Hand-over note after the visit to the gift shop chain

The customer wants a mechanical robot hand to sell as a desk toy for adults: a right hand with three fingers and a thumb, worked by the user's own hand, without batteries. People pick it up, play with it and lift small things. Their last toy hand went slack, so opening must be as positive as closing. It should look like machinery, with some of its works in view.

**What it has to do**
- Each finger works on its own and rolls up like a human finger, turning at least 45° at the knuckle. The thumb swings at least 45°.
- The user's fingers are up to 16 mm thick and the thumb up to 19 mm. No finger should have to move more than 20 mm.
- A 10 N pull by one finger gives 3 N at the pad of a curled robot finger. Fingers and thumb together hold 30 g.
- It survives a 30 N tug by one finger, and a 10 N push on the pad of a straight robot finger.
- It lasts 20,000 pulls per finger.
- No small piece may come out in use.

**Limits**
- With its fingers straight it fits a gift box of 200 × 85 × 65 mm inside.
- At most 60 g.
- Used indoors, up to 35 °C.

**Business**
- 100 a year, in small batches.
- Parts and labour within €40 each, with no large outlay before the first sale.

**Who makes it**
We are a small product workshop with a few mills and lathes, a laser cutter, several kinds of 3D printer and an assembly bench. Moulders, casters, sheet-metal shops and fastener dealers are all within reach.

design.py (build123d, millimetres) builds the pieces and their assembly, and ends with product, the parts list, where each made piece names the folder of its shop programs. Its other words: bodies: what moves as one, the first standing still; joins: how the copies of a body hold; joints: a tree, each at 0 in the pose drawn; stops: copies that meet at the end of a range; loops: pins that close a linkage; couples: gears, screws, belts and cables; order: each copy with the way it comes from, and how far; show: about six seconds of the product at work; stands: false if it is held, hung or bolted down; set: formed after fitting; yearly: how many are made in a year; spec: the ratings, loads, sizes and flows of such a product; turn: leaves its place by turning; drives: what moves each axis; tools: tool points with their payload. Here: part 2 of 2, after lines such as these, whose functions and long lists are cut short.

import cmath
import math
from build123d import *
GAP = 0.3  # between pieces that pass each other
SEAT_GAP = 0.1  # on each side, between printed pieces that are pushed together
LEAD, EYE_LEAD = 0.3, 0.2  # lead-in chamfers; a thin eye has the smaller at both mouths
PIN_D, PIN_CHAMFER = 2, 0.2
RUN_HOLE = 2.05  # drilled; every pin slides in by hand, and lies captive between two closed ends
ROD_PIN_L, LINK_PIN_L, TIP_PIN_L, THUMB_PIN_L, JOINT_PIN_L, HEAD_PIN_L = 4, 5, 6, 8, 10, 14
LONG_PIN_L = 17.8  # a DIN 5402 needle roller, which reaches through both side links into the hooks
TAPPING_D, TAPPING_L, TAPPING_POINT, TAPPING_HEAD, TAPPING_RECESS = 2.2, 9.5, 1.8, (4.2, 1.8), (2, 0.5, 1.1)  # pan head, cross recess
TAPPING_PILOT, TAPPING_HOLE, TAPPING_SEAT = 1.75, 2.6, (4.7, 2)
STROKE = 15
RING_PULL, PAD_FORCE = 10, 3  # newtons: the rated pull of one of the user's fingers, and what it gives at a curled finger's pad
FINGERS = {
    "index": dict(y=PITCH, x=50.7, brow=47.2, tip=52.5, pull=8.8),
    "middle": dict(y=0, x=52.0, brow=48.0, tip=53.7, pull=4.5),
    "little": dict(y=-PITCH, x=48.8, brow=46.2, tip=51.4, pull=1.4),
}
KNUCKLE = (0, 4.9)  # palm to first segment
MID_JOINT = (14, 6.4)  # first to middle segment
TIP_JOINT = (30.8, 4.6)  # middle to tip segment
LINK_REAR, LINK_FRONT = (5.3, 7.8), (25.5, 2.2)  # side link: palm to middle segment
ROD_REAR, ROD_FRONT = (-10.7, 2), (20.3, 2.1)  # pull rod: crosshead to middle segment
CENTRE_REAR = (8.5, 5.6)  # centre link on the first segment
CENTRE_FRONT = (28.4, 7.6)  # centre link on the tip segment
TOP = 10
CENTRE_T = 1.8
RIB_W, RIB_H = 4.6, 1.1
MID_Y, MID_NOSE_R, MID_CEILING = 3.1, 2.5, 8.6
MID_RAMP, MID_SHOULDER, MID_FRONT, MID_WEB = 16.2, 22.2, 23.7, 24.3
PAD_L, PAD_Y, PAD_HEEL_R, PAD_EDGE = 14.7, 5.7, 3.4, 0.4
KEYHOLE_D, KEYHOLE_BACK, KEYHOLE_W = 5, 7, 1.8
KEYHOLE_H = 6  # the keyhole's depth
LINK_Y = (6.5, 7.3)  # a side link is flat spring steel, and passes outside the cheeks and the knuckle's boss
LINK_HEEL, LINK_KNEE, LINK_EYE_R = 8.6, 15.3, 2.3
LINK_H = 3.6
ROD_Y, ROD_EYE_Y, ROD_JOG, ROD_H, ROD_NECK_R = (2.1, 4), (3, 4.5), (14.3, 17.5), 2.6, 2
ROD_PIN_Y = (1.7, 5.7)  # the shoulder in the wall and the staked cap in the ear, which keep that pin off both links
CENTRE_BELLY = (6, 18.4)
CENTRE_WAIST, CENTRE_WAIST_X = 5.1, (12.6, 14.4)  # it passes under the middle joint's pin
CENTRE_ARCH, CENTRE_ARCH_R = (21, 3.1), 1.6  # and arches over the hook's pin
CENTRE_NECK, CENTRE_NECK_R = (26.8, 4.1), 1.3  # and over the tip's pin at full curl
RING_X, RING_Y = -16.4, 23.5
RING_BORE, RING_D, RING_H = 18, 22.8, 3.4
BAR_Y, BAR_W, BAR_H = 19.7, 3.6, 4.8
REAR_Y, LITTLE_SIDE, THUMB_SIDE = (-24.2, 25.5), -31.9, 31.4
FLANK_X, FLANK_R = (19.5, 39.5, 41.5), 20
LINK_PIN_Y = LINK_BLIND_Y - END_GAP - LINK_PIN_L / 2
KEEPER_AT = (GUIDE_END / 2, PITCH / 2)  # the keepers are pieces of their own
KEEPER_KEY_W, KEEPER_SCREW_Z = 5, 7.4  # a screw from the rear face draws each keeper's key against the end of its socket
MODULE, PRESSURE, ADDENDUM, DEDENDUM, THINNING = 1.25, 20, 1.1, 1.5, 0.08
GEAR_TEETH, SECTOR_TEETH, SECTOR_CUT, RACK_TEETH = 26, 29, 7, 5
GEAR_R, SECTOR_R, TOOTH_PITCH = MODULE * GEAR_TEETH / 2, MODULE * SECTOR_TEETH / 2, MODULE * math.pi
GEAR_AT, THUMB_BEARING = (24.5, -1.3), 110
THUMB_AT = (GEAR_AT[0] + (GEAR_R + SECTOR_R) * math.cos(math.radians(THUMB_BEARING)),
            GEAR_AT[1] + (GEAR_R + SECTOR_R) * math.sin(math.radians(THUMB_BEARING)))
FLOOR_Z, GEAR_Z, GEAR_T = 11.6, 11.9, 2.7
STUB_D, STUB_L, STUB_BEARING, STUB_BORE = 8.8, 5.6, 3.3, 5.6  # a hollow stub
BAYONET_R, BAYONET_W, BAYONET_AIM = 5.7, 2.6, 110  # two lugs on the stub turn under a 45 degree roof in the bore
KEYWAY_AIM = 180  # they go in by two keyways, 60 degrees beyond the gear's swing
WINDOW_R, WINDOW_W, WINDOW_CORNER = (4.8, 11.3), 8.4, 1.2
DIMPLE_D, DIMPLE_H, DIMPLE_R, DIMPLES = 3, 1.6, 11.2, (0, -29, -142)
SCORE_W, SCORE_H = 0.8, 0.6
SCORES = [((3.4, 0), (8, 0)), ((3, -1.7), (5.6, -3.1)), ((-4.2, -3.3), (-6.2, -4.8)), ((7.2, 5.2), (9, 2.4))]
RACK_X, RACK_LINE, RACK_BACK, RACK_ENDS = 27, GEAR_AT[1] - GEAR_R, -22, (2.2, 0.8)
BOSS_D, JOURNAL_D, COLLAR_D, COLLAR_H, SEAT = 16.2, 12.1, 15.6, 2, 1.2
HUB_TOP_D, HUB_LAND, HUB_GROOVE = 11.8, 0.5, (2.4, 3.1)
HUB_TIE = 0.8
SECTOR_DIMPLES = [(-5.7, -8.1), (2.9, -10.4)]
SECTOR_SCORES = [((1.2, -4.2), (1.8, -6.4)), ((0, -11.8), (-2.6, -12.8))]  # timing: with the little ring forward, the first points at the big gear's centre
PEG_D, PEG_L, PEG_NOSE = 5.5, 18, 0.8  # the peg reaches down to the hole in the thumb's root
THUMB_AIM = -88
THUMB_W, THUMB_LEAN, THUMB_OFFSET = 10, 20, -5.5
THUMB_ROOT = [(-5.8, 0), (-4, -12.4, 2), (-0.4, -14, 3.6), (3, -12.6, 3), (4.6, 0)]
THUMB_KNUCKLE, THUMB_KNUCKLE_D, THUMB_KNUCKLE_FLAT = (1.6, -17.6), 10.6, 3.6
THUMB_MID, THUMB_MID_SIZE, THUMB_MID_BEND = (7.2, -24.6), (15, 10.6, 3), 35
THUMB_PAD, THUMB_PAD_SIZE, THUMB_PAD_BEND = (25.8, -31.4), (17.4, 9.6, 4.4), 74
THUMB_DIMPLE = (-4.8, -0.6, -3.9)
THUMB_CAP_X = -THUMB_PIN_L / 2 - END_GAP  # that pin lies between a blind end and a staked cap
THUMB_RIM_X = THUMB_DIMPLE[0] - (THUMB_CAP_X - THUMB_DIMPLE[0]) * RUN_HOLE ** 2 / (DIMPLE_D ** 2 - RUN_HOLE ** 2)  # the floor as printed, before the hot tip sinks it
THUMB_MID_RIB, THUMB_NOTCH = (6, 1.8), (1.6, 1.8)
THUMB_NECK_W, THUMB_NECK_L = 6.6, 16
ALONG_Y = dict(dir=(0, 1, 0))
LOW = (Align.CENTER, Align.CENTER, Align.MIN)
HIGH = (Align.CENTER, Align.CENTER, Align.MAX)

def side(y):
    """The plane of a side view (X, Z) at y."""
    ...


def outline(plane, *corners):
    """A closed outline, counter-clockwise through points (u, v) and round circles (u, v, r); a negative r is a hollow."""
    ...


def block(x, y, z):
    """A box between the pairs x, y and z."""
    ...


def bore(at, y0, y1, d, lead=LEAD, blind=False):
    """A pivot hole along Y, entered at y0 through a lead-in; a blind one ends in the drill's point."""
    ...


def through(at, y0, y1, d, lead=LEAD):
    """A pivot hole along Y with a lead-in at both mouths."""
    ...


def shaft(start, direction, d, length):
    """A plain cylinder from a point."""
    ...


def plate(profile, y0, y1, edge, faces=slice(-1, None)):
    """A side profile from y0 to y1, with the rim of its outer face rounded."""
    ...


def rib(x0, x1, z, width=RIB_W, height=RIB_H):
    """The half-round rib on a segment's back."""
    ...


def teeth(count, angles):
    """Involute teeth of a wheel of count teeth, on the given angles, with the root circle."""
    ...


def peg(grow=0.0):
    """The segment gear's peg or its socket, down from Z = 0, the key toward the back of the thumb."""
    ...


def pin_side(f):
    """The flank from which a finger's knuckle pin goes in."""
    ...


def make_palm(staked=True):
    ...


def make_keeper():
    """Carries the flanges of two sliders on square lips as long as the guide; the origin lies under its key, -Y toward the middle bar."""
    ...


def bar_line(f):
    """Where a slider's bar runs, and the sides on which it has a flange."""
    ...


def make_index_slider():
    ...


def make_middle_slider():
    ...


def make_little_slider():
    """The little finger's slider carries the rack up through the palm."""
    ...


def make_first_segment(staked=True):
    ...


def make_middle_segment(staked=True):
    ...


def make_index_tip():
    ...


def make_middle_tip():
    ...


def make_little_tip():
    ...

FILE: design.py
def make_centre_link():
    with BuildPart() as part:
        extrude(outline(side(-CENTRE_T / 2), (CENTRE_BELLY[0], 0), (CENTRE_BELLY[1], 0), (*CENTRE_ARCH, -CENTRE_ARCH_R), (*CENTRE_NECK, -CENTRE_NECK_R),
                        (*CENTRE_FRONT, LINK_EYE_R), (MID_FRONT, MID_CEILING - GAP), (CENTRE_BELLY[1] + 1, CENTRE_FRONT[1]),
                        *[(x, CENTRE_WAIST + 2, -2) for x in CENTRE_WAIST_X[::-1]], (*CENTRE_REAR, LINK_EYE_R)), CENTRE_T, **ALONG_Y)
        for at in (CENTRE_REAR, CENTRE_FRONT):
            add(bore(at, -CENTRE_T / 2, CENTRE_T / 2, RUN_HOLE), mode=Mode.SUBTRACT)
    return part.part


def make_side_link():
    """A flat link, laser-cut from spring steel, that fits both sides of a finger; drawn on the thumb side."""
    thickness = LINK_Y[1] - LINK_Y[0]
    with BuildPart() as part:
        extrude(outline(side(LINK_Y[0]), (LINK_HEEL, 0), (*LINK_FRONT, LINK_FRONT[1]), (LINK_FRONT[0] - 3, LINK_H + 1.2, -1.2), (LINK_KNEE, LINK_H), (*LINK_REAR, LINK_EYE_R)), thickness, **ALONG_Y)
        for x, z in (LINK_REAR, LINK_FRONT):
            add(shaft((x, LINK_Y[0], z), (0, 1, 0), RUN_HOLE, thickness), mode=Mode.SUBTRACT)
    return part.part


def make_left_pull_rod():
    """The pull rod on the thumb side of a finger."""
    (near, far), (start, end) = zip(ROD_Y, ROD_EYE_Y), ROD_JOG
    with BuildPart() as part:
        extrude(outline(side(near[0]), (*ROD_REAR, ROD_REAR[1]), (*ROD_FRONT, ROD_FRONT[1]), *[(x, ROD_H + ROD_NECK_R, -ROD_NECK_R) for x in (ROD_FRONT[0] - 3.4, ROD_REAR[0] + 3.2)]), far[1] - near[0], **ALONG_Y)
        extrude(outline(Plane.XY, (-15, near[0]), (start, near[0]), (end, near[1]), (25, near[1]), (25, far[1]), (end - 0.4, far[1]), (start - 0.4, far[0]), (-15, far[0])), TOP, dir=(0, 0, 1), mode=Mode.INTERSECT)
        add(through(ROD_REAR, *ROD_Y, RUN_HOLE, EYE_LEAD), mode=Mode.SUBTRACT)
        add(bore(ROD_FRONT, far[1], near[0], RUN_HOLE, EYE_LEAD), mode=Mode.SUBTRACT)
    return part.part


def make_right_pull_rod():
    with BuildPart() as part:
        add(make_left_pull_rod())
        mirror(about=Plane.XZ, mode=Mode.REPLACE)
    return part.part


# ---------------------------------------------------------------- bought pins and screws
def dowel_pin(length):
    """An ISO 2338 pin or a DIN 5402 needle roller, along Z from 0."""
    with BuildPart() as part:
        Cylinder(PIN_D / 2, length, align=LOW)
        chamfer(part.edges().filter_by(GeomType.CIRCLE), PIN_CHAMFER)
    return part.part


def tapping_screw():
    """Pan head on Z = 0, the shank toward -Z."""
    r, (head_d, head_h), (across_cross, width, depth) = TAPPING_D / 2, TAPPING_HEAD, TAPPING_RECESS
    with BuildPart() as part:
        Cylinder(head_d / 2, head_h, align=LOW)
        chamfer(part.edges().group_by(Axis.Z)[-1], head_d / 6)
        revolve(outline(Plane.XZ, (0, -TAPPING_L), (PIN_CHAMFER, -TAPPING_L), (r, TAPPING_POINT - TAPPING_L), (r, 0), (0, 0)), Axis.Z)
        with BuildSketch(Plane.XY.offset(head_h)):
            Rectangle(across_cross, width)
            Rectangle(width, across_cross)
        extrude(amount=-depth, mode=Mode.SUBTRACT)
    return part.part


# ---------------------------------------------------------------- thumb drive
def make_big_gear():
    """Z = 0 on its underside, a tooth on +X."""
    (apex, base), corner, r = WINDOW_R, WINDOW_CORNER, STUB_D / 2
    with BuildPart() as lugs:
        revolve(outline(Plane.XZ, (0, -STUB_L), (BAYONET_R - LEAD, -STUB_L), (BAYONET_R, LEAD - STUB_L), (BAYONET_R, r - BAYONET_R - STUB_BEARING), (r, -STUB_BEARING), (0, -STUB_BEARING)), Axis.Z)
        Box(3 * BAYONET_R, BAYONET_W, STUB_L, align=HIGH, rotation=(0, 0, BAYONET_AIM), mode=Mode.INTERSECT)
    with BuildPart() as gear:
        extrude(teeth(GEAR_TEETH, [k * 360 / GEAR_TEETH for k in range(GEAR_TEETH)]), GEAR_T, dir=(0, 0, 1))
        for s in (1, -1):
            extrude(outline(Plane.XY, (0, s * (apex + corner), corner), (s * (WINDOW_W / 2 - corner), s * (base - corner), corner), (s * (corner - WINDOW_W / 2), s * (base - corner), corner)),
                    GEAR_T, dir=(0, 0, 1), mode=Mode.SUBTRACT)
        with BuildSketch(Plane.XY.offset(GEAR_T)):
            with Locations((0, 0), *[Vector(DIMPLE_R, 0).rotate(Axis.Z, a) for a in DIMPLES]):
                Circle(DIMPLE_D / 2)
        extrude(amount=-DIMPLE_H, mode=Mode.SUBTRACT)
        with BuildSketch(Plane.XY.offset(GEAR_T)):
            for a, b in SCORES:
                SlotCenterPoint((Vector(a) + Vector(b)) / 2, b, SCORE_W)
        extrude(amount=-SCORE_H, mode=Mode.SUBTRACT)
        revolve(outline(Plane.XZ, (0, -STUB_L), (r - LEAD, -STUB_L), (r, LEAD - STUB_L), (r, 0), (0, 0)), Axis.Z)
        add(lugs.part)
        Cylinder(STUB_BORE / 2, STUB_L, align=HIGH, mode=Mode.SUBTRACT)
    return gear.part


def make_segment_gear():
    """Z = 0 on its underside, the middle tooth on -Y."""
    step, tip_r = 360 / SECTOR_TEETH, SECTOR_R + ADDENDUM
    first, hub_r = SECTOR_CUT // 2 * step - 90, BOSS_D / 2
    out = lambda r, a: (r * math.cos(math.radians(a)), r * math.sin(math.radians(a)))
    last = first - (SECTOR_CUT - 1) * step
    with BuildPart() as gear:
        extrude(teeth(SECTOR_TEETH, [first - k * step for k in range(SECTOR_CUT)]), GEAR_T, dir=(0, 0, 1))
        extrude(outline(Plane.XY, out(4, first - 100), (*out(SECTOR_R - 4.2, last - 12), 2), out(tip_r + 0.5, last - 3), out(2 * tip_r, (first + last) / 2), (*out(tip_r - 0.7, first - 0.7), 0.7), out(4, first + 30)),
                GEAR_T, dir=(0, 0, 1), mode=Mode.INTERSECT)
        revolve(outline(Plane.XZ, (0, 0), (hub_r, 0), (hub_r, HUB_LAND), (HUB_TOP_D / 2, GEAR_T), (0, GEAR_T)), Axis.Z)
        with BuildSketch(Plane.XY.offset(GEAR_T)):
            Circle(HUB_GROOVE[1])
            Circle(HUB_GROOVE[0], mode=Mode.SUBTRACT)
            Rectangle(HUB_TIE, hub_r, align=(Align.CENTER, Align.MAX), mode=Mode.SUBTRACT)
            for a, b in SECTOR_SCORES:
                SlotCenterPoint((Vector(a) + Vector(b)) / 2, b, SCORE_W)
        extrude(amount=-SCORE_H, mode=Mode.SUBTRACT)
        with Locations(*[(x, y, GEAR_T) for x, y in SECTOR_DIMPLES]):
            Cylinder(DIMPLE_D / 2, DIMPLE_H, align=HIGH, mode=Mode.SUBTRACT)
        add(peg().rotate(Axis.Z, PEG_TURN))
        add(through((-THUMB_DIMPLE[1], THUMB_DIMPLE[2] - GEAR_Z), -PEG_D / 2, PEG_D / 2, RUN_HOLE).rotate(Axis.Z, PEG_TURN - 90), mode=Mode.SUBTRACT)
    return gear.part


def thumb_segment(size):
    """A rounded block along X, with softened sides."""
    length, height, r = size
    x, z = length / 2 - r, height / 2 - r
    return plate([(-x, -z, r), (x, -z, r), (x, z, r), (-x, z, r)], -THUMB_W / 2, THUMB_W / 2, PAD_EDGE, slice(None))


def make_thumb(staked=True):
    """One rigid piece shaped as three bent segments; the journal stands on Z = 0."""
    r, collar_r = JOURNAL_D / 2, COLLAR_D / 2
    place = lambda at, bend: Pos(at[0], THUMB_OFFSET, at[1]) * Rot(0, 90 - bend, 0) * Rot(180, 0, 0)
    height, (x, y, z) = THUMB_PAD_SIZE[1], THUMB_DIMPLE
    floor, mouth = (x, THUMB_CAP_X) if staked else (THUMB_RIM_X, THUMB_RIM_X)
    with BuildPart() as pad:
        add(thumb_segment(THUMB_PAD_SIZE))
        add(block((-THUMB_NECK_L, 0), (-THUMB_NECK_W / 2, THUMB_NECK_W / 2), (-height / 2, height / 2)))
        add(rib(2.5 - THUMB_NECK_L, 4, height / 2))
        with Locations((2.5 - THUMB_NECK_L, 0, height / 2)):  # the rib starts in a fork, like a finger's
            Box(2 * THUMB_NOTCH[0], THUMB_NOTCH[1], 2 * RIB_H, mode=Mode.SUBTRACT)
        add(block((3 - THUMB_NECK_L, 3), (-KEYHOLE_W / 2, KEYHOLE_W / 2), (-height / 2, KEYHOLE_H - height / 2)), mode=Mode.SUBTRACT)
        with Locations((3, 0, -height / 2)):
            Cylinder(KEYHOLE_D / 2 - 0.5, KEYHOLE_H, align=LOW, mode=Mode.SUBTRACT)
    with BuildPart() as middle:
        add(thumb_segment(THUMB_MID_SIZE))
        add(rib(-3.6, 4.2, THUMB_MID_SIZE[1] / 2, *THUMB_MID_RIB))
    with BuildPart() as ball:  # the round knuckle between the first two segments
        Sphere(THUMB_KNUCKLE_D / 2)
        split(bisect_by=Plane.XY.offset(THUMB_KNUCKLE_FLAT), keep=Keep.BOTTOM)
    with BuildPart() as root:
        add(plate(THUMB_ROOT, -THUMB_W / 2, THUMB_W / 2, PAD_EDGE, slice(None)).moved(Pos(0, 0.4, 0) * Rot(-THUMB_LEAN, 0, 0)))
        split(bisect_by=Plane.XY.offset(-1), keep=Keep.BOTTOM)
    with BuildPart() as thumb:
        seat = collar_r - r
        revolve(outline(Plane.XZ, (0, -COLLAR_H - 0.6), (collar_r - 1.4, -COLLAR_H - 0.6), (collar_r, -1.2), (collar_r, SEAT - seat), (r, SEAT), (r, GEAR_Z - 0.5), (r - 0.5, GEAR_Z), (0, GEAR_Z)), Axis.Z)
        add(root.part)
        add(ball.part.moved(place(THUMB_KNUCKLE, THUMB_MID_BEND)))
        add(shaft((floor, y, z), (-1, 0, 0), DIMPLE_D, collar_r + floor), mode=Mode.SUBTRACT)
        add(middle.part.moved(place(THUMB_MID, THUMB_MID_BEND)))
        add(pad.part.moved(place(THUMB_PAD, THUMB_PAD_BEND)))
        add(peg(2 * SEAT_GAP).moved(Pos(0, 0, GEAR_Z)), mode=Mode.SUBTRACT)
        with Locations((0, 0, GEAR_Z)):
            Cone(PEG_D / 2 + SEAT_GAP, PEG_D / 2 + SEAT_GAP + LEAD, LEAD, align=HIGH, mode=Mode.SUBTRACT)
        add(bore((-y, z), mouth, THUMB_PIN_L / 2, RUN_HOLE, 0, blind=True).rotate(Axis.Z, -90), mode=Mode.SUBTRACT)
    return thumb.part


# ---------------------------------------------------------------- pose
def crossing(p, r, q, s, hand):
    """Where a circle r about p meets a circle s about q, to the left (1) or right (-1) of the way from p to q."""
    d = abs(q - p)
    along = (r * r - s * s + d * d) / (2 * d)
    return p + (q - p) / d * complex(along, hand * math.sqrt(r * r - along * along))


def linkage(knuckle):
    """For a knuckle angle: the pull, and each link's turn and shift as (pivot when straight, pivot now, turn)."""
    a, b, c, e, f, k, g, j, h = (complex(*p) for p in (KNUCKLE, MID_JOINT, TIP_JOINT, LINK_REAR, LINK_FRONT, ROD_REAR, ROD_FRONT, CENTRE_REAR, CENTRE_FRONT))
    first = cmath.exp(-1j * math.radians(knuckle))
    b1, j1 = a + (b - a) * first, a + (j - a) * first
    f1 = crossing(e, abs(f - e), b1, abs(f - b), -1)
    middle = (f1 - b1) / (f - b)
    c1, g1 = b1 + (c - b) * middle, b1 + (g - b) * middle
    h1 = crossing(j1, abs(h - j), c1, abs(h - c), 1)
    k1 = complex(g1.real - math.sqrt(abs(g - k) ** 2 - (g1.imag - k.imag) ** 2), k.imag)
    return (k - k1).real, {"first": (a, a, first), "middle": (b, b1, middle), "tip": (c, c1, (h1 - c1) / (h - c)), "link": (e, e, (f1 - e) / (f - e)),
                           "centre": (j, j1, (h1 - j1) / (h - j)), "rod": (k, k1, (g1 - k1) / (g - k))}


def finger_pose(pull):
    """Each link's place in the finger's frame, and how far it has turned, for a pull on the ring."""
    low, high = 0, 55
    for _ in range(40):
        knuckle = (low + high) / 2
        low, high = (knuckle, high) if linkage(knuckle)[0] < pull else (low, knuckle)
    links = linkage(knuckle)[1]
    angles = {name: -math.degrees(cmath.phase(turn)) for name, (_, _, turn) in links.items()}
    return {name: Pos(now.real, 0, now.imag) * Rot(0, angles[name], 0) * Pos(-was.real, 0, -was.imag) for name, (was, now, _) in links.items()}, angles


# The gear has a tooth in the space behind the rack's first; the sector's third tooth lies in the gear's space nearest the line of centres.
GEAR_STEP = 360 / GEAR_TEETH
GEAR_TURN = -90 + math.degrees((RACK_X - FINGERS["little"]["pull"] - TOOTH_PITCH / 2 - GEAR_AT[0]) / GEAR_R) + 7 * GEAR_STEP
GEAR_SPACE = (GEAR_TURN - THUMB_BEARING) % GEAR_STEP - GEAR_STEP / 2
SECTOR_TURN = THUMB_BEARING - 90 - GEAR_SPACE * GEAR_R / SECTOR_R - 360 / SECTOR_TEETH
PEG_TURN = THUMB_AIM - SECTOR_TURN

SPAN = complex(FLANK_X[1] - RING_X + FINGERS["little"]["pull"], LITTLE_SIDE + RING_Y)
TILT = cmath.phase(SPAN) + math.asin(RING_D / 2 / abs(SPAN))
HAND = Pos(0, 0, FLANK_X[1] * math.sin(TILT) - LITTLE_SIDE * math.cos(TILT)) * Rot(0, math.degrees(TILT), 0) * Rot(90, 0, 0)
BASE = {name: HAND * Pos(f["x"], f["y"]) for name, f in FINGERS.items()}
SLID = {name: HAND * Pos(-f["pull"], 0) for name, f in FINGERS.items()}
AT = {name: {link: BASE[name] * place for link, place in finger_pose(f["pull"])[0].items()} for name, f in FINGERS.items()}


THUMB = HAND * Pos(*THUMB_AT, 0) * Rot(0, 0, THUMB_AIM)


def across(at, length, y=0):
    """Lays a pin along Y through a pivot, its middle at y."""
    return Pos(at[0], y - length / 2, at[1]) * Rot(-90, 0, 0)


if __name__ == "__main__":
    keeper, first, middle, centre = make_keeper(), make_first_segment(), make_middle_segment(), make_centre_link()
    side_link, left_rod, right_rod = make_side_link(), make_left_pull_rod(), make_right_pull_rod()
    rod_pin, link_pin, tip_pin, joint_pin, head_pin, long_pin = (dowel_pin(length) for length in (ROD_PIN_L, LINK_PIN_L, TIP_PIN_L, JOINT_PIN_L, HEAD_PIN_L, LONG_PIN_L))
    keeper_screw = tapping_screw()
    assembly = Compound(children=[
        HAND * make_palm(),  # Palm-1
        *[HAND * Pos(KEEPER_AT[0], s * KEEPER_AT[1]) * Rot(0, 0, turn) * keeper for s, turn in ((1, 0), (-1, 180))],  # Keeper
        SLID["index"] * make_index_slider(),  # Index slider-1
        SLID["middle"] * make_middle_slider(),  # Middle slider-1
        SLID["little"] * make_little_slider(),  # Little slider-1
        *[AT[n]["first"] * first for n in FINGERS],  # First segment
        *[AT[n]["middle"] * middle for n in FINGERS],  # Middle segment
        AT["index"]["tip"] * make_index_tip(),  # Index tip-1
        AT["middle"]["tip"] * make_middle_tip(),  # Middle tip-1
        AT["little"]["tip"] * make_little_tip(),  # Little tip-1
        *[AT[n]["centre"] * centre for n in FINGERS],  # Centre link
        *[AT[n]["link"] * Pos(0, shift, 0) * side_link for shift in (0, -sum(LINK_Y)) for n in FINGERS],  # Side link
        *[AT[n]["rod"] * left_rod for n in FINGERS],  # Left pull rod
        *[AT[n]["rod"] * right_rod for n in FINGERS],  # Right pull rod
        *[BASE[n] * across(KNUCKLE, JOINT_PIN_L) * joint_pin for n in FINGERS],  # Joint pin
        *[AT[n]["first"] * across(MID_JOINT, JOINT_PIN_L) * joint_pin for n in FINGERS],  # Joint pin
        *[AT[n]["middle"] * across(TIP_JOINT, JOINT_PIN_L) * joint_pin for n in FINGERS],  # Joint pin
        *[BASE[n] * Pos(-f["pull"], 0) * across(ROD_REAR, HEAD_PIN_L) * head_pin for n, f in FINGERS.items()],  # Crosshead pin
        *[BASE[n] * across(LINK_REAR, LINK_PIN_L, s * LINK_PIN_Y) * link_pin for s in (1, -1) for n in FINGERS],  # Link pin
        *[AT[n]["first"] * across(CENTRE_REAR, LINK_PIN_L) * link_pin for n in FINGERS],  # Link pin
        *[AT[n]["middle"] * across(ROD_FRONT, ROD_PIN_L, s * (ROD_PIN_Y[1] - SEAT_GAP - ROD_PIN_L / 2)) * rod_pin for s in (1, -1) for n in FINGERS],  # Rod pin
        *[AT[n]["tip"] * across(CENTRE_FRONT, TIP_PIN_L) * tip_pin for n in FINGERS],  # Tip pin
        *[AT[n]["middle"] * across(LINK_FRONT, LONG_PIN_L) * long_pin for n in FINGERS],  # Long pin
        *[HAND * Pos(TAPPING_SEAT[1], s * KEEPER_AT[1], KEEPER_SCREW_Z) * Rot(0, -90, 0) * keeper_screw for s in (1, -1)],  # Keeper screw
        HAND * Pos(*GEAR_AT, GEAR_Z) * Rot(0, 0, GEAR_TURN) * make_big_gear(),  # Big gear-1
        HAND * Pos(*THUMB_AT, GEAR_Z) * Rot(0, 0, SECTOR_TURN) * make_segment_gear(),  # Segment gear-1
        THUMB * make_thumb(),  # Thumb-1
        THUMB * Pos(-THUMB_PIN_L / 2, *THUMB_DIMPLE[1:]) * Rot(0, 90, 0) * dowel_pin(THUMB_PIN_L),  # Thumb pin-1
    ])

PRINTS = ["Palm", "Keeper", "Index slider", "Middle slider", "Little slider", "First segment", "Middle segment", "Index tip", "Middle tip", "Little tip",
          "Centre link", "Left pull rod", "Right pull rod", "Big gear", "Segment gear", "Thumb"]
STAKED = ["Palm", "First segment", "Middle segment", "Thumb"]
PINS = {"Rod pin": ROD_PIN_L, "Link pin": LINK_PIN_L, "Tip pin": TIP_PIN_L, "Thumb pin": THUMB_PIN_L, "Joint pin": JOINT_PIN_L, "Crosshead pin": HEAD_PIN_L}


def point(place, x, y, z):
    return [round(v, 4) for v in (place * Pos(x, y, z)).position]


def way(place, x, y, z):
    return [round(v, 6) for v in (place * Pos(x, y, z)).position - place.position]


def span(low, high):
    """A range, rounded outward to tenths."""
    return [math.floor(10 * low) / 10, math.ceil(10 * high) / 10]


def put(copy, place, direction, travel):
    return {"put": [copy], "from": way(place, *direction), "travel": travel}

def finger(name, i):
    """Bodies, joints, loops and order of assembly of one finger."""
    f, at, base = FINGERS[name], AT[name], BASE[name]
    slide, tip, first, middle, centre = f"{name.title()} slider-1", f"{name.title()} tip-1", f"First segment-{i}", f"Middle segment-{i}", f"Centre link-{i}"
    knuckle_pin, mid_pin, tip_pin = (f"Joint pin-{i + k}" for k in (0, 3, 6))
    head_pin, rear_pin, front_pin, hook_pin = f"Crosshead pin-{i}", f"Link pin-{i + 6}", f"Tip pin-{i}", f"Long pin-{i}"
    sides = [(1, "left", i), (-1, "right", i + 3)]
    pivot = lambda link, p, y=0: {"at": point(at[link], p[0], y, p[1]), "axis": way(base, 0, 1, 0)}
    from_little = lambda copy: put(copy, base, (0, -1, 0), 25)
    from_flank = lambda copy: put(copy, base, (0, pin_side(f), 0), 45)
    straight, posed, closed = (finger_pose(pull)[1] for pull in (0, f["pull"], STROKE))

    def hinge(joint, on, moves, link, p, y=0):
        parent = {"middle": "first", "tip": "middle", "centre": "first"}.get(link)
        bend = lambda angles: angles[link] - angles.get(parent, 0)
        return {"name": f"{name} {joint}", "type": "hinge", "on": on, "moves": f"{name} {moves}", **pivot(link, p, y),
                "range": span(*(bend(end) - bend(posed) for end in (straight, closed)))}

    carried = {slide: [head_pin], first: [mid_pin, rear_pin], middle: [tip_pin, hook_pin, *(f"Rod pin-{k}" for _, _, k in sides)], tip: [front_pin]}
    bodies = {f"{name} {body}": [copy, *carried[copy]] for body, copy in (("slider", slide), ("first", first), ("middle", middle), ("tip", tip))}
    bodies[f"{name} centre link"] = [centre]
    joints = [{"name": f"{name} ring", "type": "slide", "on": "palm", "moves": f"{name} slider", "at": point(HAND, KEEPER_AT[0], bar_line(f)[0], BAR_H / 2),
               "axis": way(HAND, -1, 0, 0), "range": [-f["pull"], STROKE - f["pull"]], "holds_by": "hand"},
              hinge("knuckle", "palm", "first", "first", KNUCKLE), hinge("middle joint", f"{name} first", "middle", "middle", MID_JOINT),
              hinge("tip joint", f"{name} middle", "tip", "tip", TIP_JOINT), hinge("centre link", f"{name} first", "centre link", "centre", CENTRE_REAR)]
    loops = [{"between": [f"{name} centre link", f"{name} tip"], **pivot("tip", CENTRE_FRONT)}]
    links, rods = [], []
    for s, hand, k in sides:
        link, rod = f"Side link-{k}", f"{hand.title()} pull rod-{i}"
        bodies |= {f"{name} {hand} link": [link], f"{name} {hand} rod": [rod]}
        joints += [hinge(f"{hand} link", "palm", f"{hand} link", "link", LINK_REAR, s * sum(LINK_Y) / 2),
                   hinge(f"{hand} rod", f"{name} slider", f"{hand} rod", "rod", ROD_REAR, s * sum(ROD_Y) / 2)]
        loops += [{"between": [f"{name} {hand} link", f"{name} middle"], **pivot("middle", LINK_FRONT, s * sum(LINK_Y) / 2)},
                  {"between": [f"{name} {hand} rod", f"{name} middle"], **pivot("middle", ROD_FRONT, s * sum(ROD_EYE_Y) / 2)}]
        links += [put(link, base, (1, 0, 0), 20), {"put": [f"Link pin-{k}"], "path": [way(base, 0, -s * LINK_PIN_Y, 0), way(base, 15, 0, 0)]}]
        rods += [put(rod, at["middle"], (0, 0, -1), 15), put(f"Rod pin-{k}", base, (0, s, 0), 10)]
    order = [*links,
             {"group": f"{name} fingertip", "steps": [{"put": [tip]}, put(centre, at["tip"], (-1, 0, 0), 15), from_little(front_pin)]},
             {"group": f"{name} finger", "steps": [
                 {"put": [middle]}, {"put": [f"@{name} fingertip"], "path": [way(at["middle"], 2.5, 0, -2.5), way(at["middle"], 0, 0, -25)]}, from_little(tip_pin),
                 put(first, at["first"], (-1, 0, 0), 20), from_little(mid_pin), from_little(rear_pin),
                 *rods, put(slide, base, (-1, 0, 0), 15), from_little(head_pin)]},
             put(f"@{name} finger", base, (0, 0, -1), 40), from_flank(knuckle_pin), from_little(hook_pin)]
    stops = [{"joint": f"{name} ring", "at": end, "between": [slide, "Palm-1"]} for end in joints[0]["range"]]
    stops += [{"joint": joint["name"], "at": joint["range"][0], "between": pair} for joint, pair in zip(joints[1:], ([first, "Palm-1"], [middle, first], [tip, middle]))]
    pad = point(at["tip"], f["tip"] - PAD_L / 2, 0, 0)
    tools = [{"on": tip, "at": pad, "payload_kg": 0.03}]
    loads = [{"joint": f"{name} ring", "newtons": RING_PULL}, {"on": tip, "newtons": PAD_FORCE, "way": way(at["tip"], 0, 0, 1), "at": pad}]
    return dict(bodies=bodies, joints=joints, loops=loops, order=order, stops=stops, tools=tools, loads=loads)


PARTS = [finger(name, i) for i, name in enumerate(FINGERS, 1)]
gather = lambda key: [item for part in PARTS for item in part[key]]
rings = lambda *pulls: {f"{name} ring": pull - f["pull"] for (name, f), pull in zip(FINGERS.items(), pulls)}

# The hand has no motor, cable or board.
product = {
    "name": "3D printed mechanical robot hand",
    "yearly": 100,
    "pieces": {**{name: {"folder": name.lower().replace(" ", "_"), "material": "PLA", "finish": "#a9adb1 plastic", **({"set": True} if name in STAKED else {})} for name in PRINTS},
               "Side link": {"folder": "side_link", "material": "spring steel", "finish": "steel"},
               **{name: {"bought": f"ISO2338 {PIN_D}x{length}"} for name, length in PINS.items()},
               "Long pin": {"bought": f"needle roller DIN 5402 NRB {PIN_D}x{LONG_PIN_L}", "material": "steel", "finish": "steel", "grams": 0.44},
               "Keeper screw": {"bought": f"TAPPING {TAPPING_D}x{TAPPING_L}", "finish": "blackened steel"}},
    "bodies": {"palm": ["Palm-1"], **{name: copies for part in PARTS for name, copies in part["bodies"].items()},
               "big gear": ["Big gear-1"], "thumb": ["Thumb-1", "Segment gear-1", "Thumb pin-1"]},
    "joins": [],  # every pin is shut in at both ends, screws hold the keepers, and the segment gear is keyed and pinned
    # A hinge's range is what its ring's stroke gives it; a finger's three joints also have stops of their own when straight.
    "joints": [*gather("joints"),
               {"name": "big gear", "type": "hinge", "on": "palm", "moves": "big gear", "at": point(HAND, *GEAR_AT, GEAR_Z - STUB_L / 2), "axis": way(HAND, 0, 0, 1),
                "range": span(*(math.degrees((FINGERS["little"]["pull"] - end) / GEAR_R) for end in (STROKE, 0)))},
               {"name": "thumb", "type": "hinge", "on": "palm", "moves": "thumb", "at": point(HAND, *THUMB_AT, FLOOR_Z / 2), "axis": way(HAND, 0, 0, 1),
                "range": span(*(math.degrees((end - FINGERS["little"]["pull"]) / SECTOR_R) for end in (0, STROKE)))}],
    "loops": gather("loops"),
    "stops": gather("stops"),
    "couples": [{"follows": "big gear", "drive": "little ring", "ratio": -math.degrees(1 / GEAR_R), "between": ["Big gear-1", "Little slider-1"]},
                {"follows": "thumb", "drive": "big gear", "ratio": -GEAR_TEETH / SECTOR_TEETH, "between": ["Segment gear-1", "Big gear-1"]}],
    "drives": [],  # the user's fingers pull and push the three rings, with no spring or detent
    "tools": gather("tools"),
    # The big gear goes in first and is turned off its keyways; from then on the rack keeps it within its swing.
    "order": [{"put": ["Palm-1"]},
              {**put("Big gear-1", HAND, (0, 0, 1), 15), "turn": {"at": point(HAND, *GEAR_AT, GEAR_Z), "axis": way(HAND, 0, 0, 1), "angle": KEYWAY_AIM - BAYONET_AIM - GEAR_TURN}},
              *gather("order"),
              put("Keeper-1", HAND, (0, 0, -1), 15), put("Keeper screw-1", HAND, (-1, 0, 0), 25), put("Keeper-2", HAND, (0, 0, -1), 15), put("Keeper screw-2", HAND, (-1, 0, 0), 25),
              put("Thumb-1", HAND, (0, 0, -1), 25), put("Segment gear-1", HAND, (0, 0, 1), 25), put("Thumb pin-1", THUMB, (-1, 0, 0), 15)],
    "show": [{"move": rings(0, 0, 0), "seconds": 1}, {"move": rings(STROKE, 0, 0), "seconds": 0.8}, {"move": rings(0, STROKE, 0), "seconds": 0.8},
             {"move": rings(0, 0, STROKE), "seconds": 1}, {"move": rings(STROKE, STROKE, STROKE), "seconds": 1}, {"move": rings(0, 0, 0), "seconds": 1},
             {"move": rings(*(f["pull"] for f in FINGERS.values())), "seconds": 0.8}],
    "stands": False,  # it is held in the user's hand
    "spec": {"grams": 48,
             "work": [*({"drive": f"{name} ring", "by": "finger", "out": f"{name} knuckle", "travel": 45} for name in FINGERS),
                      {"drive": "little ring", "by": "finger", "out": "thumb", "travel": 45}],
             "loads": gather("loads")},
}
